**Kick-off: pneumatic swing sprue picker**

Moulding shops that run presses of 50 to 150 t still lift sprues out by hand or let them fall among the parts. They need a single-arm pneumatic swing picker with a turning gripper. It stands on the fixed platen, takes the sprue from the open mould and drops it beside the press. These shops do their own repairs, so worn parts must change on the press, with hand tools, within an hour. We plan 400 a year.

**Work**
- Load 2 kg, its weight up to 50 mm off the gripper's centreline; sprues 4 to 8 mm thick.
- Vertical stroke 650 mm, adjustable down to 200 mm. Pick points lie up to 420 mm below the platen's top; raised, arm and gripper clear that top by 150 mm.
- Horizontal pull of at least 100 mm along the mould's opening direction, with the pick line adjustable by another 100 mm.
- Swing-out adjustable from 55 to 80 degrees, to either side.
- At most 3 s of mould-open time with a sprue.
- One cycle every 20 s, three shifts, 5 to 45 °C, with oil mist and plastic dust.

**Fit**
- Platen: M10 threads in two rows 162 mm apart, at 0, 55, 91 and 200 mm along each row; free area 270 x 220 mm.
- Headroom 1,550 mm above the platen. Mass under 55 kg.
- For mould changes it must turn aside without being unbolted.

**Supplies and safety**
- Air at 0.6 MPa, at times 0.8. Mains 100 to 240 V, 25 W.
- If air or power fails, the arm must not fall into the mould and the load must stay held.
- It exchanges emergency stop, guard, "area free" and "may close" with the press.

---

**What the arm has to hold**

I start with the worst moment: arm swung out level, fully extended, 2 kg in the jaws. I allow 4 kg for the arm with its rail and 1 kg for wrist and gripper. About the swing axis that is 2 kg at 1.055 m, 4 kg at 0.32 m and 1 kg at 0.93 m: 21 + 12.5 + 9, or about 42 N m.

The second case is the end of a fast stroke. Five kilograms at 1.6 m/s carry 6.4 J. Stopped in 25 mm they load the frame with 256 N on average. I double that for ringing, add 108 N for carriage, arm and load, and design the frame for 620 N.

**One stage or two**

A telescopic arm would be shorter, but it needs a second guide and a belt, all of it swinging. A one-stage arm needs 650 mm of stroke, 157 mm over its two guide blocks, 36 mm for a depth stop and 103 mm for absorbers and joints, so its rail is 946 mm long. With the swing axis 588 mm above the platen the machine stands 1,400 mm high, inside the headroom. The jaws then hang 172 mm above the platen when raised and reach 477 mm below it. One stage wins.

The arm is a 30 x 40 extrusion in 6063-T6 with a 15 mm profile rail. A 25 mm cylinder stands beside it, its nose in the carriage and its rod on the arm's foot. It pulls up with 248 N against 69 N of weight. Pushing down, its 10 mm rod sees 393 N at 0.8 MPa; over 700 mm it buckles at about 2.1 kN.

An M14 absorber takes the upstroke: 6.4 J plus 248 N x 25 mm is 12.6 J, of 28 J rated. A 12 mm stroke would nearly double the load on the frame. Downward, a stop clamped on the rail meets an M20 absorber; it sets the stroke anywhere from 142 to 650 mm.

**Swinging to either side**

A rotary actuator on the shaft would be compact, but its angle would need separate stops. I use a cylinder and a slotted lever instead. The slot is an arc of 310 mm radius about the cylinder's lower pin, which is also the retracted length. Moving the upper pin therefore changes the angle and leaves the arm upright. The settings give 47 to 90 degrees, and the slot's other half serves the other side.

At the end of the 90 degree setting the lever arm is 81 mm. A 32 mm bore gives 483 N and 39 N m, which fails. A 40 mm bore gives 754 N and 61 N m, and still 51 N m at 0.5 MPa.

The C45 shaft runs in a 6207 and a 6206 ball bearing, 132.5 mm apart between centres. With the pick line set furthest out and a pull of 125 mm, the arm hangs 522 mm from the column's axis, and the overhung frame puts about 320 N m on the front one. At the 33 mm waist behind it I get 285 N m, or 81 MPa.

**The pull along the opening direction**

The carriage could ride on one profile rail. I choose two 20 mm rods, 156 mm apart, because they take the 42 N m as a pair of 270 N forces, and clamps can grip them anywhere. A rod carrying half of 620 N at mid-span sees about 57 MPa, and about 107 MPa with one of those 270 N forces on top.

Two extruded beams, 56 mm high, tie the root block to the end plate. At their inner screws the bending stress is about 28 MPa with the arm 522 mm out.

A 20 mm cylinder drives the carriage through 125 mm. Its crossbar and the rear stop are held by clamp levers, and both can move 125 mm further out. Absorbers end the travel both ways: 11 kg at 0.5 m/s plus 188 N over 12 mm is under 4 J, of 15 J rated.

**Turning and gripping**

A double-ended rack piston of 18 mm turns an 18-tooth pinion of module 1. It gives 153 N x 9 mm, or 1.4 N m, which holds 2 kg up to 70 mm off centre. Two flats on the pinion shaft let the gripper be refitted for the other side.

A 16 mm piston drives a wedge between the jaws' tails. After the return spring's 41 N it has 80 N left. I estimate 57 N at each jaw on a 6 mm sprue. The jaws open 18 mm at their tips, and crossed grooves leave points that bite.

**What each piece is made of**

At 400 a year, sand casting suits the hollow and branching shapes: pedestal, column, lever and carriage. They get draft from one parting, and stock where they are machined. The pedestal is iron, because a greased steel pin turns in it and its weight sits low. The column is A356: its tube wall alone would be some 6 kg heavier in iron.

Beams and arm are extruded, so that channels and screw ports come with the section. Root block, end plate, clamps and gripper bodies are milled aluminium. Shafts and pistons are turned steel, brackets laser-cut sheet. The control cover is moulded in flame-retardant ABS, since mains lies behind it.

Cylinders, guides, bearings, absorbers, valves and switches are bought, mostly in common sizes that a moulding shop can reorder.

**Air, wires and failure**

Four closed-centre valves drive lift, kick, swing with wrist, and grip. A fifth valve vents the supply. At a stop every axis halts on trapped air. When the arm is raised, a spring pushes a 10 mm pin under its foot as soon as pressure is lost.

Two conduits arch from the valve box to the carriage. From there the lines for wrist and gripper pass through a drag chain and down inside the arm. Five coils at 2.5 W, the fan and the electronics need about 16 W.

**Putting it together**

Swivel and column go on the pedestal first, then shaft and bearings, then swing cylinder and lever. The carriage is built aside with its arm. Rods, rear stop, carriage and crossbar follow, and end plate and beams close the frame. Valves, electrics and tubes come last. In service, one pinch screw and one set screw free the gripper, once its air tube and switch are off. The lift cylinder comes out upward once its nose nut, floating joint, cable ties, air fittings and the conduit plate are undone. For a mould change one M16 screw is slackened, the index pin is pulled, and the column turns a quarter circle.

**Against the brief**

- Load: swing met, 61 against 42 N m; off-centre load met at the wrist, 70 mm at 0.6 MPa. Grip on a 2 kg runner: to be tested. At 50 mm off centre the jaws must also keep it from tilting under 0.98 N m; that isn't shown, and has to be worked out for a round sprue. If 57 N is too little, the pads must grow longer or the piston larger.
- Sprues of 4 to 8 mm: met; the open jaws leave 10.7 mm at the narrowest part of their pads.
- Stroke 650 mm, down to 142: met. Depth 477 mm and clearance 172 mm: met.
- Pull 125 mm, pick line adjustable by 125 mm: met.
- Swing 47 to 90 degrees, either side: met. Near the slot's middle the linkage approaches dead centre, so the last 5 degrees there stay unused.
- Mould-open time: 1.4 s at top speeds, before valve delays and braking; to be tested. With 2 kg the flow controls must be closed down.
- Duty and climate: to be tested. Fatigue of shaft, rods and beams must be worked out first: the stresses above are nominal, and steps and screw holes raise them. A bare grille would let dust onto the electrics, and without an outlet the fan's air would have no way out of its own. So one foam mat lies between grille and fan, and a second behind a like grille low on the cover, under a fan guard. With the cover off, four screws free either mat. The test must show whether the fan still cools at 45 °C through both, and whether its suction draws the upper mat, held only at the rim, into the blades 1 mm behind it.
- Platen: met, with a foot of 238 x 196 mm. Height 1,400 mm: met. Turning aside: met.
- Mass: estimated at 43 kg, perhaps 48 by adding up the pieces; to be weighed.
- Air: met for the valves and the cylinders of swing, kick and lift, rated for 0.8 MPa. The ratings of lock cylinder, pressure switch and fittings are still to be had from their makers, and wrist and gripper are to be tested at that pressure.
- Power: met, from 100 to 240 V; 16 W at 24 V leaves 9 W for the supply's losses, and 6.5 W once the lift's brake has a 2.5 W valve of its own.
- Failure of air or power: met with the arm raised. In mid-stroke there is no brake; a torn tube lets the arm sink, so that case is missed. Before release the lift rod needs a spring-applied brake that sets whenever the lift isn't driven and holds over 393 + 69 = 462 N, trapped air and weight together; it fits only above the carriage, with the cylinder raised, so the height must be checked again. The jaws too hold only on trapped air, and a leak opens them, so a lasting hold on the load is missed as well. Before release a spring must shut the jaws with the wedge's full 80 N and air open them through a larger piston, which may make the gripper heavier; it can grow only 172 - 150 = 22 mm longer. The swing rests on trapped air as well: a leak lets an arm lowered beside the press swing back toward the mould, a third miss. Its shaft needs a spring-applied brake, released by the air that the fifth valve vents at a stop, that holds the 42 N m and the trapped air's push.
- Press signals: provided for on a 16-pin socket; to be tested with each press, which needs its own adapter cable.
- Repair within an hour: to be tested.

One more compromise: the wrist shares the swing's valve, so it can't turn on its own.

The model doesn't yet have the lift rod's brake with its valve and raised cylinder, the swing shaft's brake, or the spring-shut jaws with their larger piston.

design.py (build123d, millimetres) builds the pieces and their assembly, and ends with product, the parts list, where each made piece names the folder of its shop programs. Its other words: bodies: what moves as one, the first standing still; joins: how the copies of a body hold; joints: a tree, each at 0 in the pose drawn; stops: copies that meet at the end of a range; loops: pins that close a linkage; couples: gears, screws, belts and cables; followers: pushed along until they touch; springs: their two ends; cables: drawn only; order: each copy with the way it comes from, and how far; show: about six seconds of the product at work; stands: false if it is held, hung or bolted down; mounted: what a wall, door or bench holds; edge: stands at a table's edge; yearly: how many are made in a year; spec: the ratings, loads, sizes and flows of such a product; drives: what moves each axis; tools: tool points with their payload. Part 1 of 5:

FILE: design.py
"""Pneumatic swing sprue picker: single arm, 650 mm stroke, turning gripper."""
import functools
import math

from build123d import *


X, Y, Z = Vector(1, 0, 0), Vector(0, 1, 0), Vector(0, 0, 1)
CUT = Mode.SUBTRACT
PITCH = {3: 0.5, 4: 0.7, 5: 0.8, 6: 1, 8: 1.25, 10: 1.5, 12: 1.75, 16: 2}
CLEAR = {3: 3.4, 4: 4.5, 5: 5.5, 6: 6.6, 8: 9, 10: 11, 12: 13.5, 16: 17.5}
CAP_HEAD = {3: (5.5, 2.5), 4: (7, 3), 5: (8.5, 4), 6: (10, 5), 8: (13, 6), 10: (16, 8), 12: (18, 10)}  # ISO 4762: head, key
COUNTERBORE = {3: 6, 4: 8, 5: 9.5, 6: 11, 8: 14, 10: 17.5}
PORT_D, PORT_PITCH = 9.73, 0.907  # G1/8, ISO 228
WIDE_PORT_D, WIDE_PORT_PITCH = 13.16, 1.337  # G1/4
FINE = 1.5  # pitch of cylinder noses, absorbers and glands
DRAFT, STOCK = 1.2, 2.5  # sand castings
SLOPE = math.tan(math.radians(DRAFT))
LEAD = 0.5  # lead-in of seats and shaft ends
DOWEL_FIT = 0.03  # holes that hold a dowel are reamed so much under

# Axes and strokes
SWING_Z, ARM_X, WRIST_Z = 588, -397, 429
SWIVEL, SWING, KICK, LIFT, WRIST = 90, 90, 125, 650, 90

# Pedestal and swivel, from the platen
FOOT_L, FOOT_W, FOOT_T, FOOT_R, FOOT_X = 236, 196, 16, 10, -6
FOOT_HOLES = [(FOOT_X + x, y) for x in (-100, -45, -9, 100) for y in (-81, 81)]
TRUNK_L, TRUNK_W, TRUNK_R, TRUNK_WALL = 160, 104, 16, 7
FLANGE_D, DECK_Z, DECK_T = 198, 133, 12
SEAT_Z, SEAT_D = 113, 70  # face under the deck for the clamp washer
WINDOW_W, WINDOW_Z = 80, (66, 104)  # for the spanner
RING_D, RING_T = 200, 10
RIB_D, RIB_T = (150, 188), 3  # on the ring, for the length of the flange screws' threads
COLUMN_Z = DECK_Z + RING_T
KING_D, KING_HEAD_D, KING_HEAD_T, KING_L = 44, 80, 8, 28  # swivel pin
KING_SCREWS = [(31 * math.cos(math.radians(a)), 31 * math.sin(math.radians(a))) for a in (90, 210, 330)]
CLAMP_D, CLAMP_T = 64, 10
FLANGE_SCREWS = [(x, y) for x in (-31, 31) for y in (-79, 79)]
FLANGE_Z, SPOT_Z, SPOT_X, SPOT_Y = 163, 161.5, -74, 66
INDEX_R, INDEX_D, INDEX_LIFT, INDEX_THREAD = 85, 8, 6, 15
CLOCK_AT, CLOCK_D, CLOCK_L, CLOCK_PROUD = (-80, -29), 8, 20, 8  # the dowel that clocks the column on the ring
STOP_R, STOP_D, STOP_GROOVE, STOP_DEPTH = 62, 8, 8.5, 5  # swivel stop

# Column, from the platen
COLUMN_L, COLUMN_W, COLUMN_BEVEL, COLUMN_WALL = 136, 120, 8, 8
HUB_X = (-71, 84)
FRONT_BEARING, FRONT_BEARING_X = (35, 72, 17), -67  # 6207
REAR_BEARING, REAR_BEARING_X = (30, 62, 16), 66  # 6206
BEARING_FIT, JOURNAL_FIT = 0.02, 0.01  # housings are bored N7, journals ground k5
FRONT_SEAT, REAR_SEAT = FRONT_BEARING[1] - BEARING_FIT, REAR_BEARING[1] - BEARING_FIT
CORE_BORE, HUB_END = 56, 26
CAP_D, CAP_T, CAP_CIRCLE, CAP_BORE = 110, 10.5, 95, 64
CAP_SCREWS = [(a * CAP_CIRCLE / 8 ** 0.5, b * CAP_CIRCLE / 8 ** 0.5) for a in (-1, 1) for b in (-1, 1)]
SEAL = (50, 80, 8)
PIVOT_Z, PIVOT_PAD_X, PIVOT_PAD_D = 190, 91, 26
HATCH_Z, HATCH_D, HATCH_HOLE, HATCH_T, HATCH_X = 225, 34, 24, 1.5, -67
HATCH_SCREWS = [(y, 17) for y in (-15, 15)]
WIRE_HOLE, FRONT_WIRE_Z, REAR_WIRE_Z, COLUMN_EARTH = 38, 475, 368, (-42, 462)
INLET_AT, INLET_CUTOUT, INLET_PITCH = (-34, 196), (27.5, 31.5), 36  # IEC 60320 C14, in the back wall
INLET_SCREWS = [(INLET_AT[0] + s * INLET_PITCH / 2, INLET_AT[1]) for s in (-1, 1)]
FILTER_AT, FILTER_EAR, FILTER_Y, FILTER_DROP, FILTER_SIDE = (24, 250), 27, 62, 30, 40  # the regulator, on the back wall
FILTER_SCREWS = [(FILTER_AT[0] + s * FILTER_EAR, FILTER_AT[1]) for s in (-1, 1)]

# Control cover and electrics; x and height from the cover's middle
COVER_W, COVER_H, COVER_D, COVER_WALL, COVER_R, COVER_Z = 120, 304, 62, 2.5, 8, 388
COVER_EARS = [(x, y) for x in (-49, 49) for y in (-161, 161)]
EAR_W, EAR_T = 16, 3
ROCKER_AT, ROCKER_CUTOUT = (-21, 119), (26, 27)
FAN_AT, FAN, FAN_T, FAN_PITCH = (-19, 68), 60, 10, 50
FAN_BOSS, FAN_PILOT = (7, 6), (2.4, 8.5)  # diameter and length; the pilots come out at the grille's corners
FAN_SCREWS = [(FAN_AT[0] + a * FAN_PITCH / 2, FAN_AT[1] + b * FAN_PITCH / 2) for a in (-1, 1) for b in (-1, 1)]
OUTLET_AT, MAT_D, GUARD_T = (FAN_AT[0], -104), 63, 2  # the air leaves low on the cover; the mats fit between the bosses
OUTLET_SCREWS = [(x, y - FAN_AT[1] + OUTLET_AT[1]) for x, y in FAN_SCREWS]
GRILLE, GRILLE_PITCH, GRILLE_SLOT = (22, 35, 45, 55, 45, 35, 22), 8.3, 3
BUTTON_AT, BUTTON_D = (38, 70), 22
BUZZER_AT, BUZZER_EAR = (31, 120), 19
BUZZER_SCREWS = [(BUZZER_AT[0] + s * BUZZER_EAR, BUZZER_AT[1] - s * BUZZER_EAR) for s in (-1, 1)]
BOARD_W, BOARD_H, BOARD_T, BOARD_Z, STANDOFF = 104, 136, 1.6, 374, 8
BOARD_HOLES = [(x, y) for x in (-46, 46) for y in (-62, 62)]
COILS = ("down", "up", "kick out", "kick back", "swing out", "swing in", "grip", "release", "air")
PLUGS = {  # the board's keyed sockets: x, y and poles
    **{name: (-36 + 9 * k, 58, 2) for k, name in enumerate(COILS)},
    **{name: (-42 + 12.5 * k, 47, 3) for k, name in enumerate(("swung in", "swung out", "raised", "held", "pressure"))},
    "pendant": (30, 47, 8), "fan": (42, 12, 2), "buzzer": (42, 3, 2), "stop": (42, -7, 4), "power": (-32, -60, 2), "press": (14, -60, 16),
}
SUPPLY, SUPPLY_Z, SUPPLY_EAR = (78, 51, 28), 272, 44

# Valve box, from the platen
TRAY_T, TRAY_W, TRAY_Z, TRAY_Y, TRAY_SIDE_Y, TRAY_SIDE_Z = 2, 128, (336, 629), 147, 94, (395, 595)
TRAY_SCREWS = [(x, z) for x in (-48, 48) for z in (356, 566)]
HOOD_T, HOOD_W, HOOD_Y, HOOD_BEVEL = 1.5, 140, (75, 183), 40
HOOD_SCREWS, CLINCH_HOLE = [(82, z) for z in (417, 540)], 5.4
MANIFOLD, MANIFOLD_Z, VALVE_PITCH = (95, 58, 25), 465, 19
MANIFOLD_SCREWS = [(x, z) for x in (-42.5, 42.5) for z in (-24, 24)]
VALVE_X = [(k - 1.5) * VALVE_PITCH for k in range(4)]
VALVE_SCREWS, VALVE_H, VALVE_PORT = [(-6.5, -19), (6.5, 19)], 27, 8
GLAND_D, BOX_GLANDS = 25, [(16, 122), (-21, 122)]
BOX_GLAND_H, CAR_GLAND_H = 20, 40
THROTTLES = [(-3, 93), (5, 75)]
SOCKETS, SOCKET_D = [(-46, 124), (-10, 124)], 20
GROMMETS, GROMMET_HOLE = [(53, 118), (34, 102)], 12  # for the air and for three leads
EARTH_AT, HOOD_EARTH = (-45, 78), (-20, 392)

# Swing drive, from the swing axis
SHAFT_X, SHAFT_ROOT_D, SHAFT_LEVER_D = (-134, 169), 35, 28
LOCKNUT_D, LOCKNUT_T = 45, 7  # KM6
SPACER_TUBE = (42, 36)
ROOT_KEY, LEVER_KEY = (10, 8, 36, 5), (8, 7, 22, 4)  # DIN 6885 A: width, height, length, depth in the shaft
LEVER_X, LEVER_HUB_T, LEVER_T, LEVER_W, LEVER_TOP, LEVER_PINCH = 154, 30, 18, 48, 48, 33
LEVER_FLANK_R, LEVER_WINDOW = 78, [(12, -34, 12), (34, -68, 4)]  # the window's corners leave arms 13 wide
SLOT_R, SLOT_ANGLE, SLOT_W, SLOT_BAND = 310, 21, 12.5, 38
PIN_ANGLE, PIN_FOR_90 = 15, 5  # the pin's place in the slot: as set, and for the full swing
PIN_Y, PIN_Z = -SLOT_R * math.sin(math.radians(PIN_ANGLE)), PIVOT_Z + SLOT_R * math.cos(math.radians(PIN_ANGLE))
STUD_THREAD, STUD_COLLAR, STUD_COLLAR_D, STUD_D, EYE_W = 36, 19, 24, 12, 16
LINK_X = PIVOT_PAD_X + STUD_COLLAR + EYE_W / 2
SWING_BORE, SWING_ROD_D, SWING_STROKE, ROD_END_L = 40, 16, 125, 50  # a size stouter than bore 32, which can't hold 2 kg at full reach
SWING_PORTS, SWING_HEAD_D, SWING_BARREL_D, SWING_REEDS = (30, 209), 47, 41.6, (62, 178)
SLIT, REED_D = 3, 7

# Kick frame, from the swing axis
BEAM_X, BEAM_Y, BEAM_IN, BEAM_LIP, BEAM_H, BEAM_WALL = (-732, -76), 122, 109, 94, 56, 2.8
BEAM_FLAT, BEAM_LEAN, BEAM_WEB = 26, 4, 4
BEAM_SCREW_X, BEAM_SCREW_Z = (-721, -126, -84), (-19.5, 19.5)
TONGUE_H = 50
ROOT_X, ROOT_RECESS_X, ROOT_BOSS_D, ROOT_LUG_W, ROOT_LUG_Z, ROOT_PINCH = (-134, -76), -83, 68, 44, -58, (-108, -43)
END_T, END_TONGUE, END_NOTCH, END_BELLY = 10, 21, (76, -22), (124, -44)
ROD_D, ROD_Y, ROD_X, ROD_THREAD = 20, 78, (-722, -106), 18
ROD_FIT = 0.03  # ground so much under; 10 um of chrome bring it to 20 g6
MOUNT_X, CLAMP_RING, CLAMP_Y, CLAMP_JAW_Y, MOUNT_Z = (-560, -530), 38, 57, 47, -24
NOSE_D, NOSE_L, KICK_REACH, LIFT_REACH = 22, 22, 44, 50  # ISO 6432: the nose, and from the shoulder to the tip of a retracted rod
NOSE_HOLE, NOSE_LUG, NOSE_NUT, MOUNT_STEP = 22.25, 14, (27, 7), 44  # a nut draws each cylinder tight, with its ports where they belong
KICK_L, KICK_PORTS = 264, (12, 252)
JOINT_L, LIFT_JOINT_L, JOINT_GRIP = 38, 42, 12  # floating joints, and how deep the rods sit in them
RETURN_AT, FORWARD_AT = (-34, -11), (-ROD_Y, -43)  # shock absorbers: y, z
ABSORBER = dict(d=14, length=100, stroke=12, cap=12)
LONG_ABSORBER = dict(ABSORBER, length=110, stroke=25)  # brakes the rising arm
BIG_ABSORBER = dict(d=20, length=90, stroke=25, cap=22)
ABSORBER_NOSE = 11  # from the body to the cap's face when pressed home
STOP_X, STOP_LUG_T, STOP_LEVER_X = (-208, -160), 14, -172
SHOE_PLAY = 0.4  # between the rear stop's shoe and the beam's web

# Carriage, from where the arm crosses the swing axis
CAR_H, CAR_BACK, CAR_PARTING, CAR_FRONT, CAR_CHEEK_X, CAR_CHEEK_Y, CAR_IN_Y, CAR_FACE_Y = 162, -55, -30, 26, -18, 25, 22, -52
CAR_BAR_H, CAR_BOSS_D, CAR_BOSS_L, CAR_UPPER_Z, CAR_LOWER_Z, CAR_LUG_Z, CAR_LUG_Y = 40, 42, 57.6, 28, -57, NOSE_LUG - CAR_H / 2, 60
BUSHING, CIRCLIP_T = (20, 32, 80), 1.5  # LM20LUU
BLOCK_X, BLOCK_W, BLOCK_L, BLOCK_Z, BLOCK_PITCH = -43, 34, 61, (-48, 48), 26  # HGH15CA
BLOCK_SCREWS = [(a * BLOCK_PITCH / 2, z + b * BLOCK_PITCH / 2) for z in BLOCK_Z for a in (-1, 1) for b in (-1, 1)]
LIFT_AT, UP_AT, DOWN_AT = (-12, 41), (15, 41), (-5, -37)
LIFT_L, LIFT_PORTS, LIFT_BARREL_D, LIFT_HEAD_D, LIFT_TIES = 759, (12, 747), 26.5, 30, (162, 490, 631)
THROTTLE_AT, THROTTLE_OUT = (-33, 66), (-22, -31)  # the lock's air passes down through the upper block
THROTTLE_X, THROTTLE_PAD, THROTTLE_SEAT, THROTTLE_DEPTH, OUTLET_Z, OUTLET_SEAT = -33, 22, 15, 11.5, 29.5, 11.5  # spot faces for the gaskets of both ports
SUPPORT_SCREWS, LOCK_PLATE_SCREWS = [(-19, 50), (14, 46)], [(-13, -72), (14, -72)]
CONDUIT_T, CONDUIT_SCREWS, CAR_GLANDS = 5, [(-49, -13), (-49, 13)], [(-28, 95), (9, 95)]
LOCK_PLATE_T, LOCK_AT, LOCK_SIDE, LOCK_L, LOCK_PITCH, LOCK_STROKE = 5, (7, -165), 36, 32, 26, 10
LOCK_SUNK = 6.5
LOCK_SCREWS = [(a * LOCK_PITCH / 2, b * LOCK_PITCH / 2) for a in (-1, 1) for b in (-1, 1)]
SENSOR_AT, SENSOR_L, SENSOR_W, SENSOR_SCREWS = (7, -126), 36, 18, [(-13, -5.5), (-13, 5.5)]

# Drag chain, its channel and its brackets, from the same point
LINK, LINK_W, LINK_H, LINK_WALL, CHAIN_X, CHAIN_BACK_Y, CHAIN_TOP = 38, 42, 22, 3, 51, 32, 738
FRONT_LINKS, BEND_LINKS, BACK_LINKS, FIXED_LINKS = 15, 5, 3, 6
BEND, LINK_RANGE = 180 / BEND_LINKS, (-4, 44)
CHAIN_FRONT_Y = CHAIN_BACK_Y - LINK / math.sin(math.radians(BEND / 2))
LINK_HOLES = [(x, z) for x in (-7, 7) for z in (14, 27)]
CHAIN_FOOT = CHAIN_TOP - FRONT_LINKS * LINK
CHANNEL_W, CHANNEL_D, CHANNEL_T, CHANNEL_Z, CHANNEL_SLOT, CHANNEL_TIE_Z = 52, 26, 1.5, (121, 319), 32, 161
CHANNEL_Y = CHAIN_FRONT_Y - LINK_H / 2 - CHANNEL_T
CHANNEL_SCREWS = [(-88, z) for z in (137, 187)]
SUPPORT_T, SUPPORT_Z, SUPPORT_FLANGE_Y = 4, (112, 202), -98
BRACKET_T, BRACKET_Z, BRACKET_X, BRACKET_SCREWS = 2, (504, 653), 75, [(-3, 513), (-3, 637)]
TUBE_WINDOW = (30, 574)  # in the bracket
TIE_SLOT, TIE_SLOT_X, TIE_SLOT_Z = 5, (45, 69), (607, 629)

# Arm, from the same point
ARM_L, ARM_W, ARM_BEVEL, ARM_TOP, ARM_PORT_Y = 30, 40, 3, 810, 13.5
ARM_HOLLOW = ((-8.5, 10.5), (-8.5, 8.5))
PLATE_T = 12
ARM_FOOT = WRIST_Z + PLATE_T - SWING_Z
RAIL, RAIL_Z, RAIL_PITCH = 15, (-142, 804), 60  # HGR15
RAIL_SCREWS = [RAIL_Z[0] + 23 + k * RAIL_PITCH for k in range(16)]
ARM_SLOTS, ARM_SLOT, TUBE_SLOT = (550, -112), (54, 15), (52, 13)  # ways for the tubes, bare and with their bushes
DEPTH_Z, DEPTH_H, DEPTH_X, DEPTH_W, DEPTH_EAR_T, DEPTH_SCREWS = 278, 36, (-57, -22.5), 30, 10, [(-40, -12), (-40, 12)]
DEPTH_RISE = RAIL_Z[1] - DEPTH_H / 2 - DEPTH_Z

# Wrist and gripper, from the underside of the foot plate
PLATE_X, PLATE_Y = (-26, 24), (-48, 72)
RAMP, RAMP_LAND = 30, 1.5  # the rising arm pushes the lock's pin back with it
FLAG_T, FLAG_GAP, FLAG_Y, FLAG_SCREWS = 2, 3, (-41, -31), [(5, -36), (16, -36)]  # the arm sensor's target
WRIST_X, WRIST_Y, WRIST_H, WRIST_CAP_T = (-26, 20), (-35, 44), 48, 3
WRIST_SCREWS = [(-9, -26.5), (5, -26.5), (-1, 26.5), (13, 26.5)]
WRIST_DOWELS, WRIST_DOWEL = [(-20, -14), (15, 14)], (4, 12)
GREASE_AT = (3, -19)
WRIST_CAP_SCREWS = [(x, z) for x in (-20, 14) for z in (-6, -42)]
MODULE, TEETH, RACK_GAPS, RACK_AT, RACK_D, RACK_L, RACK_GROOVE = 1, 18, 9, (-13, -25), 18, 56, 20.3
RACK_RELIEF, RACK_RELIEF_L, RACK_MOUTH, RACK_RAMP = 18.8, 20, 19, 1.5  # the O-rings go in clear of every sharp edge
PRESSURE_ANGLE, DEDENDUM, BACKLASH = 20, 1.25 * MODULE, 0.04
RACK_TRAVEL = math.radians(WRIST) * MODULE * TEETH / 2
RACK_Y = WRIST_Y[0] + RACK_L / 2
WRIST_PORTS = (-30.5, 30.5)
SMALL_BEARING, WRIST_LIP, PINION_W, SPINDLE_Z = (12, 21, 5), 3, 14, -80  # 6801
SMALL_SEAT, SMALL_SLIP, WRIST_FLOAT = SMALL_BEARING[1] - BEARING_FIT, SMALL_BEARING[1] + 0.03, 0.3  # the lower bearing is pressed in, the upper one floats
GRIP_L, GRIP_W, BARREL_GROOVES = 30, 28, 14
GRIP_CLAMP_Z, BARREL_Z, HOUSING_Z = (-77, -52), (-153, -77), (-211, -153)
GRIP_CLAMP_SCREWS, GRIP_PINCH = [(-10.5, -9.5), (-10.5, 9.5)], (10, -65)
CLAMP_POCKET_W, CLAMP_POCKET_Z, CLAMP_POCKET_DEPTH = 13, (-72, -61), 3
GRIP_BORE, GRIP_BORE_TOP, GRIP_PORT_Z, GRIP_STROKE, GRIP_ROD_D = 16, -84, -87, 16, 6
PISTON_L, MAGNET_T, GROOVE_W, GROOVE_DEPTH, PISTON_GROOVE = 17, 4, 2.7, 1.7, 10
HOUSING_SCREWS, HOUSING_TOP, HOUSING_GAP, HOUSING_PILOT = [(-4, -10.8), (4, 10.8)], 8, 20, 2
VENT_D, VENT_Z = 2, -147  # for the room under the piston
REED_Z, REED_SLOT = -112, 6  # beside the magnet when a 6 mm sprue is held; the slot sets it for others
JAW_Y, JAW_Z, JAW_L, JAW_OPEN, JAW_HUB, JAW_NECK, PIN_D = 8, -205, 51, 10, 11, 13, 4
JAW_PAD, TOOTH_PITCH, TOOTH_DEPTH = (-JAW_L, -30), 2.5, 1.1  # crossed V-grooves leave points that bite the sprue
TOOTH_ROWS, TOOTH_COLUMNS = [sum(JAW_PAD) / 2 + (k - 3.5) * TOOTH_PITCH for k in range(8)], [(k - 5) * TOOTH_PITCH for k in range(11)]
JAW_BORE = PIN_D + 0.1  # with room for the plating
JAW_NOSE, JAW_NOSE_R = (1.75, 21), 4  # from the pivot; the wedge bears on it
WEDGE_Z, WEDGE_THREAD = (-186, -162), 7
SPRING_D, SPRING_WIRE, SPRING_FREE, SPRING_COILS = 14, 1.3, 65, 12  # 22 N open, 41 N shut
JAW_SPRING_D, JAW_SPRING_WIRE, JAW_SPRING_FREE, JAW_SPRING_COILS = 6, 0.6, 28, 12  # 5 N open, 8 N shut
JAW_POCKET, JAW_POCKET_D = (0, -16), 7  # middle of the spring's seat, from the pivot
SPRING_Z = (HOUSING_Z[1] + HOUSING_PILOT, GRIP_BORE_TOP - PISTON_L - MAGNET_T)


def on(point, out=Z, x=None):
    """The place at a point whose z axis is `out`."""
    return Location(Plane(Vector(point), x_dir=x, z_dir=out))


def turn(point, degrees):
    a = math.radians(degrees)
    return point[0] * math.cos(a) - point[1] * math.sin(a), point[0] * math.sin(a) + point[1] * math.cos(a)


def block(x, y, z, mode=Mode.ADD):
    with Locations((x[0], y[0], z[0])):
        Box(x[1] - x[0], y[1] - y[0], z[1] - z[0], align=Align.MIN, mode=mode)


def both(width, middle=0):
    return middle - width / 2, middle + width / 2


def pegs(points, way, d, length, mode=Mode.ADD):
    with Locations(*[on(p, way) for p in points]):
        Cylinder(d / 2, length, align=(Align.CENTER, Align.CENTER, Align.MIN), mode=mode)


def drill(points, way, d, depth):
    pegs(points, way, d, depth, CUT)


def tap(points, way, d, depth, pitch=None):
    """A blind thread, with three pitches of core hole under it."""
    pitch = pitch or PITCH[d]
    drill(points, way, d, depth)
    drill(points, way, core_drill(d, pitch), depth + 3 * pitch)


def core_drill(d, pitch):
    return round(d - pitch + 0.01, 1)


def counterbore(points, way, d, sunk, depth):
    drill(points, way, CLEAR[d], depth)
    drill(points, way, COUNTERBORE[d], sunk)


def seat(points, way, d, depth):
    """A bore that fits, with its lead-in."""
    drill(points, way, d, depth)
    with Locations(*[on(p, way) for p in points]):
        Cone(d / 2 + LEAD, d / 2, LEAD, align=(Align.CENTER, Align.CENTER, Align.MIN), mode=CUT)


def outline(corners):
    """A face from corners (u, v) or (u, v, radius)."""
    with BuildSketch() as sketch:
        Polygon(*[c[:2] for c in corners], align=None)
        for u, v, radius in [c for c in corners if len(c) == 3]:
            fillet(sketch.vertices().sort_by_distance((u, v, 0))[0], radius)
    return sketch.sketch


def mirrored(half):
    """The corners of one side, then those of the other."""
    return half + [(-c[0], *c[1:]) for c in reversed(half) if c[0]]


def prism(axis, corners, span, mode=Mode.ADD):
    """An outline in (y, z), (x, z) or (x, y), extruded along the remaining axis."""
    plane, way = {"x": (Plane.YZ, X), "y": (Plane.XZ, Y), "z": (Plane.XY, Z)}[axis]
    face = outline(corners) if isinstance(corners, list) else corners
    extrude(Pos(way * span[0]) * (plane * face), span[1] - span[0], dir=way, mode=mode)


def rectangle(u, v, radius=None):
    return [(a, b, radius) if radius else (a, b) for a, b in ((u[0], v[0]), (u[1], v[0]), (u[1], v[1]), (u[0], v[1]))]


def hexagon(flats):
    return [turn((flats / math.sqrt(3), 0), 60 * k) for k in range(6)]


def belt(first, r1, second, r2):
    """Two circles and what their outer tangents take in."""
    way, lean = math.degrees(math.atan2(second[1] - first[1], second[0] - first[0])), math.degrees(math.acos((r1 - r2) / math.dist(first, second)))
    with BuildSketch() as sketch:
        for centre, radius in ((first, r1), (second, r2)):
            with Locations(centre):
                Circle(radius)
        Polygon(*[Vector(centre) + turn((radius, 0), way + side * lean) for centre, radius, side in ((first, r1, -1), (second, r2, -1), (second, r2, 1), (first, r1, 1))], align=None)
    return sketch.sketch


def turned(profile, mode=Mode.ADD):
    """A profile of (diameter, z), revolved about z."""
    revolve(Plane.XZ * outline([(p[0] / 2, *p[1:]) for p in profile]), Axis.Z, mode=mode)


def drafted(face, x, back, front, mode=Mode.ADD):
    """A face in (y, z) on the parting at x, drawn out to both sides with draft."""
    for way, reach in ((-X, x - back), (X, front - x)):
        if reach > 0:
            flat = Plane.YZ.offset(x) * face.face()
            add(Solid.extrude_taper(flat if flat.normal_at().dot(way) > 0 else -flat, way * reach, DRAFT), mode=mode)


def drafted_plan(length, width, radius, middle=0):
    """A rounded rectangle whose ends lean in from a parting at y = 0."""
    half = [(length / 2 - SLOPE * width / 4, -width / 2, radius), (length / 2 + SLOPE * width / 4, 0), (length / 2 - SLOPE * width / 4, width / 2, radius)]
    return [(middle + c[0], *c[1:]) for c in mirrored(half)]


def drafted_slab(z0, z1, width):
    """The end view of a plate, z0 to z1 at its rim, that thickens toward a parting at y = 0."""
    rise = SLOPE * width / 2
    return mirrored([(0, z0 - rise), (width / 2, z0), (width / 2, z1), (0, z1 + rise)])


def bent(t, corners):
    """The section of a sheet whose outer face runs counter-clockwise through the corners; inside radius t."""
    points = [Vector(*c) for c in corners]
    normals = [Z.cross((b - a).normalized()) for a, b in zip(points, points[1:])]
    mitres = [normals[0], *[(a + b) / (1 + a.dot(b)) for a, b in zip(normals, normals[1:])], normals[-1]]
    inner = [p + m * t for p, m in zip(points, mitres)]
    side = lambda line, r: [(p.X, p.Y, r) if 0 < k < len(line) - 1 else (p.X, p.Y) for k, p in enumerate(line)]
    return side(points, 2 * t) + side(inner, t)[::-1]


# ---------------------------------------------------------------- pedestal and swivel

def pedestal_body():
    """The casting's outside, with stock under the foot and on the deck."""
    with BuildPart() as foot:
        prism("z", drafted_plan(FOOT_L, FOOT_W, FOOT_R, FOOT_X), (-10, 30))
        prism("x", drafted_slab(-1.5, FOOT_T - 0.5, FOOT_W + 2), both(2 * FOOT_L), Mode.INTERSECT)
    with BuildPart() as deck:
        pegs([(0, 0, DECK_Z - 30)], Z, FLANGE_D, 40)
        prism("x", drafted_slab(DECK_Z - DECK_T + 0.5, DECK_Z + 1.5, FLANGE_D + 2), both(2 * FLANGE_D), Mode.INTERSECT)
    with BuildPart() as body:
        add([foot.part, deck.part])
        prism("z", drafted_plan(TRUNK_L, TRUNK_W, TRUNK_R), (FOOT_T / 2, DECK_Z - DECK_T / 2))
        roots = [e for e in body.edges() if FOOT_T - 1 < e.bounding_box().min.Z and e.bounding_box().max.Z < DECK_Z - DECK_T + 2 and e.bounding_box().size.Z < 3
                 and all(abs(p.X) < TRUNK_L / 2 + 1 and abs(p.Y) < TRUNK_W / 2 + 1 for p in (e @ 0, e @ 0.5, e @ 1))]
        fillet(roots, 4)
    return body.part


def pedestal_room():
    """The cored room under the deck."""
    with BuildPart() as room:
        prism("z", rectangle(both(TRUNK_L - 2 * TRUNK_WALL), both(TRUNK_W - 2 * TRUNK_WALL), TRUNK_R - TRUNK_WALL), (-40, DECK_Z - DECK_T - 1))
        fillet(room.edges().group_by(Axis.Z)[-1], 4)
        pegs([(0, 0, SEAT_Z - STOCK)], Z, SEAT_D, 20, CUT)
        fillet([e for e in room.edges().group_by(Axis.Z)[-1] if e.is_closed], 3)
        pegs([(0, 0, SEAT_Z - 10)], Z, KING_D - 2 * STOCK, 70)
    return room.part


def stop_track():
    with BuildLine() as arc:
        CenterArc((0, 0), STOP_R, 0.2, SWIVEL - 0.4)
    return arc.edge()


def make_pedestal():
    body, room, track = pedestal_body(), pedestal_room(), stop_track()
    with BuildPart() as pedestal:
        add(body)
        add(room, mode=CUT)
        block(both(2 * FOOT_L), both(2 * FOOT_W), (0, DECK_Z), Mode.INTERSECT)
        drill([(0, 0, SEAT_Z - 5)], Z, SEAT_D + 2, 5)
        seat([(0, 0, DECK_Z)], -Z, KING_D, 30)
        drill([(x, y, 0) for x, y in FOOT_HOLES], Z, CLEAR[10], 20)  # M10 into the platen
        seat([(*turn((-INDEX_R, 0), a), DECK_Z) for a in (0, SWIVEL)], -Z, INDEX_D + 0.1, 7)
        with BuildSketch(Plane.XY.offset(DECK_Z)):  # the stop pin's groove
            SlotArc(track, STOP_GROOVE)
        extrude(amount=-STOP_DEPTH, mode=CUT)
        prism("y", rectangle(both(WINDOW_W), WINDOW_Z, 10), (TRUNK_W / 2 - TRUNK_WALL - 2, TRUNK_W), CUT)
    return pedestal.part


def make_swivel_ring():
    """The column stands on its rib, and clears its rim."""
    rim, top = RING_T - 0.2, RING_T + RIB_T
    with BuildPart() as ring:
        turned([(KING_D, 0), (RING_D - 1, 0), (RING_D, LEAD), (RING_D, rim - LEAD), (RING_D - 1, rim), (RIB_D[1], rim), (RIB_D[1], top - LEAD), (RIB_D[1] - 1, top),
                (RIB_D[0], top), (RIB_D[0], RING_T), (KING_D + 1, RING_T), (KING_D, RING_T - LEAD)])
        drill([(x, y, 0) for x, y in FLANGE_SCREWS], Z, 12, top)
        drill([(x, y, 0) for x, y in KING_SCREWS], Z, 6, RING_T)
        drill([(-INDEX_R, 0, 0)], Z, CLEAR[INDEX_D], top)
        drill([(STOP_R, 0, 0)], Z, STOP_D - DOWEL_FIT, RING_T)
        drill([(*CLOCK_AT, 0)], Z, CLOCK_D - DOWEL_FIT, top)
    return ring.part


def make_swivel_pin():
    """Its shank turns in the pedestal and its head centres the column."""
    shank, head = KING_D - 0.06, KING_HEAD_D - 0.06
    with BuildPart() as pin:
        turned([(16, -KING_L), (shank - 2, -KING_L), (shank, 1 - KING_L), (shank, 0), (head, 0), (head, KING_HEAD_T - 1), (head - 2, KING_HEAD_T), (16, KING_HEAD_T)])
        drill([(x, y, 0) for x, y in KING_SCREWS], Z, CLEAR[6], KING_HEAD_T)
    return pin.part


def make_clamp_washer():
    with BuildPart() as washer:
        turned([(CLEAR[16], 0), (CLAMP_D - 4, 0), (CLAMP_D, 2), (CLAMP_D, CLAMP_T - LEAD), (CLAMP_D - 1, CLAMP_T), (CLEAR[16], CLAMP_T)])
    return washer.part


# ---------------------------------------------------------------- column

def column_body():
    """The casting's outside, with stock under the flange and on the hub's ends."""
    half, side, bevel = COLUMN_L / 2, COLUMN_W / 2, COLUMN_BEVEL
    with BuildPart() as flange:
        pegs([(0, 0, COLUMN_Z - 10)], Z, FLANGE_D, 40)
        prism("x", drafted_slab(COLUMN_Z - 1.5, FLANGE_Z + 0.2, FLANGE_D + 2), both(2 * FLANGE_D), Mode.INTERSECT)
    with BuildPart() as hub:
        turned([(0, HUB_X[0] - 5), (COLUMN_W, HUB_X[0] - 1.5), (COLUMN_W, HUB_X[1] + 1, 9), (0, HUB_X[1] + 4.5)])
    with BuildPart() as body:
        add(flange.part)
        prism("z", mirrored([(half - bevel, -side), (half, bevel - side), (half + SLOPE * (side - bevel), 0), (half, side - bevel), (half - bevel, side)]), (COLUMN_Z + 5, SWING_Z))
        fillet([e for e in body.edges() if abs(e.center().Z - FLANGE_Z) < 3 and all(abs(p.X) < half + 2 and abs(p.Y) < side + 1 for p in (e @ 0, e @ 0.5, e @ 1))], 4)
        add(on((0, 0, SWING_Z), X, Z) * hub.part)
        with Locations(on((half - 4, 0, PIVOT_Z), X)):
            Cone(PIVOT_PAD_D / 2 + 4, PIVOT_PAD_D / 2, PIVOT_PAD_X + 2 - half + 4, align=(Align.CENTER, Align.CENTER, Align.MIN))
    return body.part


def column_room():
    """The cored room, with its prints."""
    half, side = COLUMN_L / 2 - COLUMN_WALL, COLUMN_W / 2 - COLUMN_WALL
    with BuildPart() as room:
        prism("z", rectangle(both(2 * half), both(2 * side), 10), (COLUMN_Z + 14, SWING_Z))
        fillet(room.edges().group_by(Axis.Z)[0], 6)
        pegs([(-half, 0, SWING_Z)], X, 2 * side, 2 * half)
        pegs([(HUB_X[0], 0, SWING_Z)], X, COLUMN_W + 4, HUB_END, CUT)
        pegs([(HUB_X[1], 0, SWING_Z)], -X, COLUMN_W + 4, HUB_END, CUT)
        pegs([(HUB_X[0] - 40, 0, SWING_Z)], X, CORE_BORE, HUB_X[1] - HUB_X[0] + 80)
        pegs([(0, 0, COLUMN_Z - 45)], Z, KING_HEAD_D - 2 * STOCK, 70)
    return room.part


def make_column():
    body, room = column_body(), column_room()
    side, front, rear = COLUMN_W / 2, (HUB_X[0], 0, SWING_Z), (HUB_X[1], 0, SWING_Z)
    with BuildPart() as column:
        add(body)
        add(room, mode=CUT)
        block(both(300), both(300), (COLUMN_Z - 20, COLUMN_Z), CUT)
        drill([front], -X, COLUMN_W + 4, 10)
        drill([rear], X, COLUMN_W + 4, 10)
        drill([(0, 0, COLUMN_Z)], Z, RIB_D[1] + 1, RIB_T)
        seat([(0, 0, COLUMN_Z + RIB_T)], Z, KING_HEAD_D, 16 - RIB_T)
        seat([(*CLOCK_AT, COLUMN_Z + RIB_T)], Z, CLOCK_D + 0.05, CLOCK_PROUD + 1)
        seat([front], X, FRONT_SEAT, FRONT_BEARING_X + FRONT_BEARING[2] - HUB_X[0])
        drill([front], X, FRONT_BEARING[1] - 7, HUB_END + 2)
        seat([rear], -X, REAR_SEAT, HUB_END + 2)
        tap([(HUB_X[0], y, SWING_Z + z) for y, z in CAP_SCREWS], X, 5, 11)
        drill([(x, y, COLUMN_Z) for x, y in FLANGE_SCREWS], Z, CLEAR[12], 25)
        drill([(-INDEX_R, 0, COLUMN_Z)], Z, 12, 25)
        for x, y in ((both(FLANGE_D), (SPOT_Y, FLANGE_D)), (both(FLANGE_D), (-FLANGE_D, -SPOT_Y)), ((-FLANGE_D, SPOT_X), both(FLANGE_D))):  # seats of screws and plunger
            block(x, y, (SPOT_Z, SPOT_Z + 6), CUT)
        drill([(PIVOT_PAD_X, 0, PIVOT_Z)], X, PIVOT_PAD_D + 4, 5)
        drill([(PIVOT_PAD_X, 0, PIVOT_Z)], -X, 12, PIVOT_PAD_X - COLUMN_L / 2 + COLUMN_WALL + 2)
        prism("x", rectangle(both(HATCH_D + 12), both(HATCH_D + 12, HATCH_Z + 2), 6), (HATCH_X - 5, HATCH_X), CUT)
        drill([(HATCH_X, 0, HATCH_Z)], X, HATCH_HOLE, 10)
        drill([(HATCH_X, y, HATCH_Z + z) for y, z in HATCH_SCREWS], X, 3, 10)
        for d, points in ((5, [(x, COVER_Z + z) for x, z in COVER_EARS]), (3, [(x, BOARD_Z + z) for x, z in BOARD_HOLES]),
                          (3, [(x, SUPPLY_Z) for x in both(2 * SUPPLY_EAR)]), (4, [COLUMN_EARTH]), (WIRE_HOLE, [(0, FRONT_WIRE_Z)])):
            tapped_wall([(x, -side, z) for x, z in points], Y, d)
        for d, points in ((5, TRAY_SCREWS), (4, [(x, MANIFOLD_Z + z) for x, z in MANIFOLD_SCREWS]),
                          (5, FILTER_SCREWS), (3, INLET_SCREWS), (WIRE_HOLE, [(0, REAR_WIRE_Z)])):
            tapped_wall([(x, side, z) for x, z in points], -Y, d)
        prism("y", rectangle(*map(both, INLET_CUTOUT, INLET_AT), 3.1), (side - COLUMN_WALL - 1, side), CUT)
    return column.part


def tapped_wall(points, way, d):
    """Threads through the column's wall, and the ways for the wires."""
    drill(points, way, d, COLUMN_WALL + 3)
    if d in PITCH:
        core, depth = core_drill(d, PITCH[d]), COLUMN_WALL + 3 + 3 * PITCH[d]
        drill(points, way, core, depth)
        with Locations(*[on(Vector(p) + way * depth, way) for p in points]):
            Cone(core / 2, 0, 0.31 * core, align=(Align.CENTER, Align.CENTER, Align.MIN), mode=CUT)


def make_hatch():
    with BuildPart() as hatch:
        with BuildSketch() as plate:
            Circle(HATCH_D / 2)
            with Locations((0, HATCH_SCREWS[0][1])):
                SlotCenterToCenter(2 * HATCH_SCREWS[1][0], 9)
            with Locations(*HATCH_SCREWS):
                Circle(CLEAR[3] / 2, mode=CUT)
        extrude(amount=HATCH_T)
    return hatch.part


def make_bearing_cover():
    """Its spigot holds the front bearing's outer ring."""
    spigot, reach = FRONT_BEARING[1] - 0.06, FRONT_BEARING_X - HUB_X[0]
    with BuildPart() as cover:
        turned([(CAP_BORE, -reach), (spigot - 1, -reach), (spigot, LEAD - reach), (spigot, 0), (CAP_D, 0), (CAP_D, CAP_T - 1.5), (CAP_D - 3, CAP_T),
                (SEAL[1] + 1, CAP_T), (SEAL[1], CAP_T - LEAD), (SEAL[1], CAP_T - SEAL[2]), (CAP_BORE, CAP_T - SEAL[2])])
        counterbore([(x, y, CAP_T) for x, y in CAP_SCREWS], -Z, 5, 5, CAP_T)
    return cover.part


FAN_Z = COVER_D - COVER_WALL - FAN_BOSS[1]


def make_control_cover():
    with BuildPart() as cover:
        add(cover_shell(0))
        for x, y in COVER_EARS:
            with BuildSketch():
                with Locations((x, y - math.copysign(5, y))):
                    SlotCenterToCenter(10, EAR_W, rotation=90)
            extrude(amount=EAR_T)
        add(cover_shell(COVER_WALL), mode=CUT)
        drill([(x, y, 0) for x, y in COVER_EARS], Z, CLEAR[5], EAR_T)
        with BuildSketch(Plane.XY.offset(COVER_D)):
            with Locations(ROCKER_AT):
                RectangleRounded(*ROCKER_CUTOUT, 0.5)
            with Locations(BUTTON_AT):
                Circle(BUTTON_D / 2 + 0.15)
            with Locations(BUZZER_AT):
                Circle(3)
            with Locations(*BUZZER_SCREWS):
                Circle(CLEAR[3] / 2)
            for (x, y), (k, length) in [(middle, slot) for middle in (FAN_AT, OUTLET_AT) for slot in enumerate(GRILLE)]:  # every second slot has a bridge
                with Locations((x, y + (k - 3) * GRILLE_PITCH)):
                    with GridLocations(length / 2 + 2, 0, 1 + k % 2, 1):
                        SlotOverall(length / 2 - 2 if k % 2 else length, GRILLE_SLOT)
        extrude(amount=-COVER_WALL, mode=CUT)
        with BuildSketch(Plane.XY.offset(FAN_Z)):
            with Locations(*FAN_SCREWS, *OUTLET_SCREWS):
                Circle(FAN_BOSS[0] / 2)
        extrude(amount=FAN_BOSS[1], taper=-1)
        drill([(x, y, FAN_Z) for x, y in FAN_SCREWS + OUTLET_SCREWS], Z, *FAN_PILOT)
    return cover.part


def cover_shell(wall):
    """The control cover's outside, or with a wall its inside."""
    with BuildPart() as shell:
        with BuildSketch():
            RectangleRounded(COVER_W + 1 - 2 * wall, COVER_H + 1 - 2 * wall, COVER_R + 1 - wall)
        extrude(amount=COVER_D - wall, taper=1)
        fillet(shell.edges().group_by(Axis.Z)[-1], 5 - wall)
    return shell.part


def make_board():
    with BuildPart() as board:
        prism("z", rectangle(both(BOARD_W), both(BOARD_H)), (0, BOARD_T))
        drill([(x, y, 0) for x, y in BOARD_HOLES], Z, 3.2, BOARD_T)
    return board.part


def make_valve_tray():
    back, side = COLUMN_W / 2, HOOD_W / 2 - HOOD_T
    with BuildPart() as tray:
        prism("x", bent(TRAY_T, [(TRAY_Y, TRAY_Z[1]), (back, TRAY_Z[1]), (back, TRAY_Z[0]), (TRAY_Y, TRAY_Z[0])]), both(TRAY_W))
        prism("z", bent(TRAY_T, [(-side, TRAY_SIDE_Y), (-side, back), (side, back), (side, TRAY_SIDE_Y)]), TRAY_SIDE_Z)
        drill([(x, back, z) for x, z in TRAY_SCREWS], Y, CLEAR[5], TRAY_T)
        drill([(x, back, MANIFOLD_Z + z) for x, z in MANIFOLD_SCREWS], Y, CLEAR[4], TRAY_T)
        drill([(0, back, REAR_WIRE_Z)], Y, WIRE_HOLE + 1, TRAY_T)
        drill([(-side, y, z) for y, z in HOOD_SCREWS], X, CLINCH_HOLE, 2 * side)
        drill([(x, y, TRAY_Z[1]) for x, y in BOX_GLANDS], -Z, GLAND_D + 0.5, TRAY_T)
        drill([(x, y, TRAY_Z[1]) for x, y in THROTTLES], -Z, 10.5, TRAY_T)
        drill([(x, y, TRAY_Z[0]) for x, y in SOCKETS], Z, SOCKET_D + 0.4, TRAY_T)
        drill([(x, y, TRAY_Z[0]) for x, y in GROMMETS], Z, GROMMET_HOLE, TRAY_T)
        drill([(*EARTH_AT, TRAY_Z[0])], Z, CLEAR[4], TRAY_T)
    return tray.part


def make_valve_cover():
    (near, back), (low, high), side = HOOD_Y, TRAY_Z, HOOD_W / 2
    knee, root = HOOD_BEVEL + 2, back - 2 * HOOD_T
    with BuildPart() as cover:
        prism("z", bent(HOOD_T, [(side, near), (side, back), (-side, back), (-side, near)]), TRAY_Z)
        prism("x", [(near, low, 2), (back - HOOD_BEVEL, low), (root, low + knee - 5), (root, low + knee), (back, low + knee),
                    (back, high - knee), (root, high - knee), (root, high - knee + 5), (back - HOOD_BEVEL, high), (near, high, 2)], both(HOOD_W), Mode.INTERSECT)
        flap = HOOD_BEVEL - 3
        prism("x", bent(HOOD_T, [(back - flap, low + 3), (back, low + HOOD_BEVEL), (back, high - HOOD_BEVEL), (back - flap, high - 3)]), both(HOOD_W - 4 * HOOD_T - 1))
        drill([(-side, y, z) for y, z in HOOD_SCREWS], X, CLEAR[4], HOOD_W)
        drill([(HOOD_EARTH[0], back, HOOD_EARTH[1])], -Y, 4, HOOD_T)
    return cover.part


# ---------------------------------------------------------------- swing drive

ROOT_KEY_X = (ROOT_X[0] + ROOT_RECESS_X) / 2
SHAFT_RELIEF = (REAR_BEARING_X + REAR_BEARING[2] - 2, REAR_BEARING_X + REAR_BEARING[2] + 0.5)
SHAFT_THREAD = (SHAFT_RELIEF[1], REAR_BEARING_X + REAR_BEARING[2] + 11)
SLEEVE_X = (REAR_BEARING_X + REAR_BEARING[2] + LOCKNUT_T, LEVER_X - LEVER_HUB_T / 2)


def shaft_profile(stock=0):
    """Diameter and place along the axis, with any stock on the journals and the seal's land."""
    root, lever, land, nut_d = SHAFT_ROOT_D - 0.02, SHAFT_LEVER_D - 0.02, SEAL[0] + stock, REAR_BEARING[0]
    front, rear, past = FRONT_BEARING[0] + JOURNAL_FIT + stock, REAR_BEARING[0] + JOURNAL_FIT + stock, FRONT_BEARING_X + FRONT_BEARING[2]
    return [(0, SHAFT_X[0]), (root - 2, SHAFT_X[0]), (root, SHAFT_X[0] + 1), (root, ROOT_RECESS_X), (land - 2, ROOT_RECESS_X), (land, ROOT_RECESS_X + 2),
            (land, FRONT_BEARING_X - 3), (44, FRONT_BEARING_X - 3), (44, FRONT_BEARING_X), (front, FRONT_BEARING_X), (front, past + 4), (33, past + 6),
            (33, REAR_BEARING_X - 4), (rear, REAR_BEARING_X - 2), (rear, SHAFT_RELIEF[0]), (lever, SHAFT_RELIEF[0]), (lever, SHAFT_RELIEF[1]), (nut_d, SHAFT_RELIEF[1]),
            (nut_d, SHAFT_THREAD[1] - 1), (lever, SHAFT_THREAD[1]), (lever, SHAFT_X[1] - 1), (lever - 2, SHAFT_X[1]), (0, SHAFT_X[1])]


def make_swing_shaft():
    """Along z; the keyseats face +x and -x."""
    with BuildPart() as shaft:
        turned(shaft_profile())
        for (width, _, length, depth), d, at, way in ((ROOT_KEY, SHAFT_ROOT_D, ROOT_KEY_X, 1), (LEVER_KEY, SHAFT_LEVER_D, LEVER_X, -1)):
            with BuildSketch(Plane((way * (d / 2 - depth), 0, at), x_dir=Z, z_dir=X * way)):
                SlotOverall(length, width)
            extrude(amount=depth + 1, mode=CUT)
    return shaft.part


def make_bearing_spacer():
    length = REAR_BEARING_X - FRONT_BEARING_X - FRONT_BEARING[2]
    with BuildPart() as spacer:
        turned([(SPACER_TUBE[1], 0), (39.5, 0), (SPACER_TUBE[0], 1.25), (SPACER_TUBE[0], length - 1.25), (39.5, length), (SPACER_TUBE[1], length)])
    return spacer.part


def make_lever_sleeve():
    length, bore = SLEEVE_X[1] - SLEEVE_X[0], SHAFT_LEVER_D + 0.1
    with BuildPart() as sleeve:
        turned([(31, 0), (LOCKNUT_D - 1, 0), (LOCKNUT_D, LEAD), (LOCKNUT_D, length - LEAD), (LOCKNUT_D - 1, length), (bore, length), (bore, 7), (31, 5.5)])
    return sleeve.part


def lever_track():
    """An arc about the cylinder's lower pivot, so that moving the pin leaves the arm upright."""
    with BuildLine() as arc:
        CenterArc((0, PIVOT_Z - SWING_Z), SLOT_R, 90 - SLOT_ANGLE, 2 * SLOT_ANGLE)
    return arc.edge()


def lever_slot(width):
    track = lever_track()
    with BuildSketch() as slot:
        SlotArc(track, width)
    return slot.sketch


def lever_body():
    """The casting, with stock on all its faces; x from its parting."""
    band, crown = lever_slot(SLOT_BAND), PIVOT_Z - SWING_Z + SLOT_R + SLOT_BAND / 2
    thick = LEVER_HUB_T + 3
    with BuildSketch() as anchor:
        add(band)
        Polygon(*rectangle(both(LEVER_W - 2), (crown - 10, 8)), align=None)
        fillet([v for v in anchor.vertices() if abs(v.X) < LEVER_W and abs(v.Y - crown) < 3], LEVER_FLANK_R)
    with BuildPart() as hub:
        drafted(outline(mirrored([(LEVER_W / 2, -LEVER_W / 2, LEVER_W / 2 - 1), (LEVER_W / 2, LEVER_TOP + 5)])), 0, *both(thick))
        prism("y", mirrored([(thick / 2 + 0.5, -LEVER_W), (thick / 2 + 0.5, LEVER_TOP - SLOPE * thick / 2, 13), (0, LEVER_TOP)]), both(2 * LEVER_W), Mode.INTERSECT)
    with BuildPart() as body:
        drafted(anchor.sketch, 0, *both(LEVER_T + 3))
        window = outline(mirrored(LEVER_WINDOW))
        for way in (1, -1):
            rim = Plane.YZ * window.face()
            add(Solid.extrude_taper(rim if rim.normal_at().X * way > 0 else -rim, X * way * LEVER_T, -DRAFT), mode=CUT)
        add(hub.part)
    return body.part


def lever_hub():
    """What the cutter leaves standing round the hub when it faces the arms."""
    return outline(mirrored([(LEVER_W / 2 + 0.2, -LEVER_W / 2 - 0.2, LEVER_W / 2 - 0.8), (LEVER_W / 2 + 0.2, LEVER_TOP + 2)]))


def make_swing_lever():
    body = lever_body()
    with BuildPart() as lever:
        add(body)
        block(both(LEVER_T), both(400), both(400), Mode.INTERSECT)
        add(body & (Plane.YZ.offset(-LEVER_HUB_T / 2) * extrude(lever_hub(), LEVER_HUB_T, dir=Z, mode=Mode.PRIVATE)))
        prism("x", lever_slot(SLOT_W), both(LEVER_HUB_T), CUT)
        seat([(-LEVER_HUB_T / 2, 0, 0)], X, SHAFT_LEVER_D, LEVER_HUB_T)
        block(both(LEVER_HUB_T), both(LEVER_KEY[0]), (-keyway(LEVER_KEY, SHAFT_LEVER_D), 0), CUT)
        block(both(LEVER_HUB_T), both(SLIT), (0, LEVER_TOP + 1), CUT)
        counterbore([(0, -LEVER_W / 2, LEVER_PINCH)], Y, 8, 9, LEVER_W / 2)
        drill([(0, 0, LEVER_PINCH)], Y, 8, LEVER_W)
    return lever.part


def keyway(key, d):
    """From the axis to the floor of the hub's keyway."""
    return d / 2 + key[1] - key[3] + 0.3


def stud_profile():
    pin, top = STUD_D - 0.04, STUD_COLLAR + EYE_W + 0.2
    return [(0, -STUD_THREAD), (9.5, -STUD_THREAD), (12, 1.25 - STUD_THREAD), (12, -4), (9.5, -4), (9.5, 0), (STUD_COLLAR_D, 0), (STUD_COLLAR_D, STUD_COLLAR - 4), (STUD_D + 4, STUD_COLLAR),
            (pin, STUD_COLLAR), (pin, top - LEAD), (pin - 1, top), (0, top)]

def make_pivot_stud():
    """Carries an eye of the swing cylinder: one in the column, one in the lever's slot."""
    with BuildPart() as stud:
        turned(stud_profile())
        tap([(0, 0, STUD_COLLAR + EYE_W + 0.2)], -Z, 8, 13)
        for y in ((-STUD_COLLAR_D, -9.5), (9.5, STUD_COLLAR_D)):  # flats for a 19 mm spanner
            block(both(30), y, (6, STUD_COLLAR), CUT)
    return stud.part


# ---------------------------------------------------------------- kick frame

def beam_face(y):
    """The outer face of a beam from bottom to top."""
    return [(y - BEAM_LEAN, -BEAM_H / 2, 2), (y, -BEAM_FLAT / 2), (y, BEAM_FLAT / 2), (y - BEAM_LEAN, BEAM_H / 2, 2)]


def beam_section():
    lip, high, hollow = BEAM_H / 2 - BEAM_WALL, BEAM_H / 2, BEAM_Y - 2.4
    with BuildSketch() as section:
        add(outline([(BEAM_LIP, -high, 0.8), *beam_face(BEAM_Y), (BEAM_LIP, high, 0.8), (BEAM_LIP, lip, 0.8), (BEAM_IN, lip), (BEAM_IN, -lip), (BEAM_LIP, -lip, 0.8)]))
        add(outline([(BEAM_IN + BEAM_WEB, -lip, 0.8), (hollow - 3.3, -lip, 0.8), (hollow, 0.3 - BEAM_FLAT / 2), (hollow, BEAM_FLAT / 2 - 0.3), (hollow - 3.3, lip, 0.8),
                     (BEAM_IN + BEAM_WEB, lip, 0.8)]), mode=CUT)
    return section.sketch


def make_beam():
    with BuildPart() as beam:
        prism("x", beam_section(), BEAM_X)
        counterbore([(x, BEAM_Y, z) for x in BEAM_SCREW_X for z in BEAM_SCREW_Z], -Y, 5, BEAM_Y - BEAM_IN - BEAM_WEB, BEAM_Y - BEAM_IN)
    return beam.part


def beam_threads(places):
    for way in (1, -1):
        tap([(x, way * BEAM_IN, z) for x in places for z in BEAM_SCREW_Z], -Y * way, 5, 13)


def make_root_block():
    rods = [(ROOT_X[0], y, 0) for y in both(2 * ROD_Y)]
    with BuildPart() as root:
        with BuildSketch(Plane.YZ.offset(ROOT_X[0])) as profile:
            add(outline(mirrored([(ROOT_LUG_W / 2, ROOT_LUG_Z, 8), (ROOT_LUG_W / 2, -TONGUE_H / 2, 12), (BEAM_IN, -TONGUE_H / 2, 1), (BEAM_IN, TONGUE_H / 2, 1)])))
            with Locations((0, 2)):
                Circle(ROOT_BOSS_D / 2 - 2)
            fillet([v for v in profile.vertices() if abs(v.X) < ROOT_BOSS_D / 2 and abs(v.Y - TONGUE_H / 2) < 0.1], 12)
        extrude(amount=ROOT_X[1] - ROOT_X[0])
        block((ROOT_RECESS_X, ROOT_X[1]), both(COLUMN_W + 4), both(200), CUT)
        seat([(ROOT_RECESS_X, 0, 0)], -X, SHAFT_ROOT_D, ROOT_RECESS_X - ROOT_X[0])
        block(ROOT_X, both(ROOT_KEY[0]), (0, keyway(ROOT_KEY, SHAFT_ROOT_D)), CUT)
        block(ROOT_X, both(SLIT), (ROOT_LUG_Z, 0), CUT)
        counterbore([(ROOT_PINCH[0], -ROOT_LUG_W / 2 - 5, ROOT_PINCH[1])], Y, 10, 12, ROOT_LUG_W / 2 + 5)
        drill([(ROOT_PINCH[0], 0, ROOT_PINCH[1])], Y, 10, ROOT_LUG_W / 2)
        seat(rods, X, ROD_D + 0.02, ROD_X[1] - ROOT_X[0])
        counterbore([(ROOT_X[1], y, 0) for _, y, _ in rods], -X, 8, 15, 40)
        beam_threads(BEAM_SCREW_X[1:])
    return root.part


def make_end_plate():
    face, rods = BEAM_X[0] - END_T, both(2 * ROD_Y)
    belly = lambda low: [(END_BELLY[0] / 2 - 18, END_BELLY[1], 22), (END_BELLY[0] / 2, low, 12)]
    notch = lambda high: [(END_NOTCH[0] / 2 + 2, high, 3), (END_NOTCH[0] / 2 - 4, END_NOTCH[1], 24)]
    with BuildPart() as plate:
        prism("x", mirrored([*belly(-BEAM_H / 2), *beam_face(BEAM_Y), *notch(BEAM_H / 2)]), (face, BEAM_X[0] + END_TONGUE))
        for way in (1, -1):  # rebates for the beams
            prism("x", [(way * y, *rest) for y, *rest in [(BEAM_LIP - 10, -40), (130, -40), (130, 40), (BEAM_LIP - 10, 40), (BEAM_LIP - 10, TONGUE_H / 2 + 7), (BEAM_LIP - 3, TONGUE_H / 2, 12),
                                                          (BEAM_IN, TONGUE_H / 2, 1), (BEAM_IN, -TONGUE_H / 2, 1), (BEAM_LIP - 3, -TONGUE_H / 2, 12), (BEAM_LIP - 10, -TONGUE_H / 2 - 7)]],
                  (BEAM_X[0], BEAM_X[0] + END_TONGUE), CUT)
        seat([(BEAM_X[0] + END_TONGUE, y, 0) for y in rods], -X, ROD_D + 0.02, BEAM_X[0] + END_TONGUE - ROD_X[0])
        counterbore([(face, y, 0) for y in rods], X, 8, 10, 25)
        beam_threads(BEAM_SCREW_X[:1])
    return plate.part
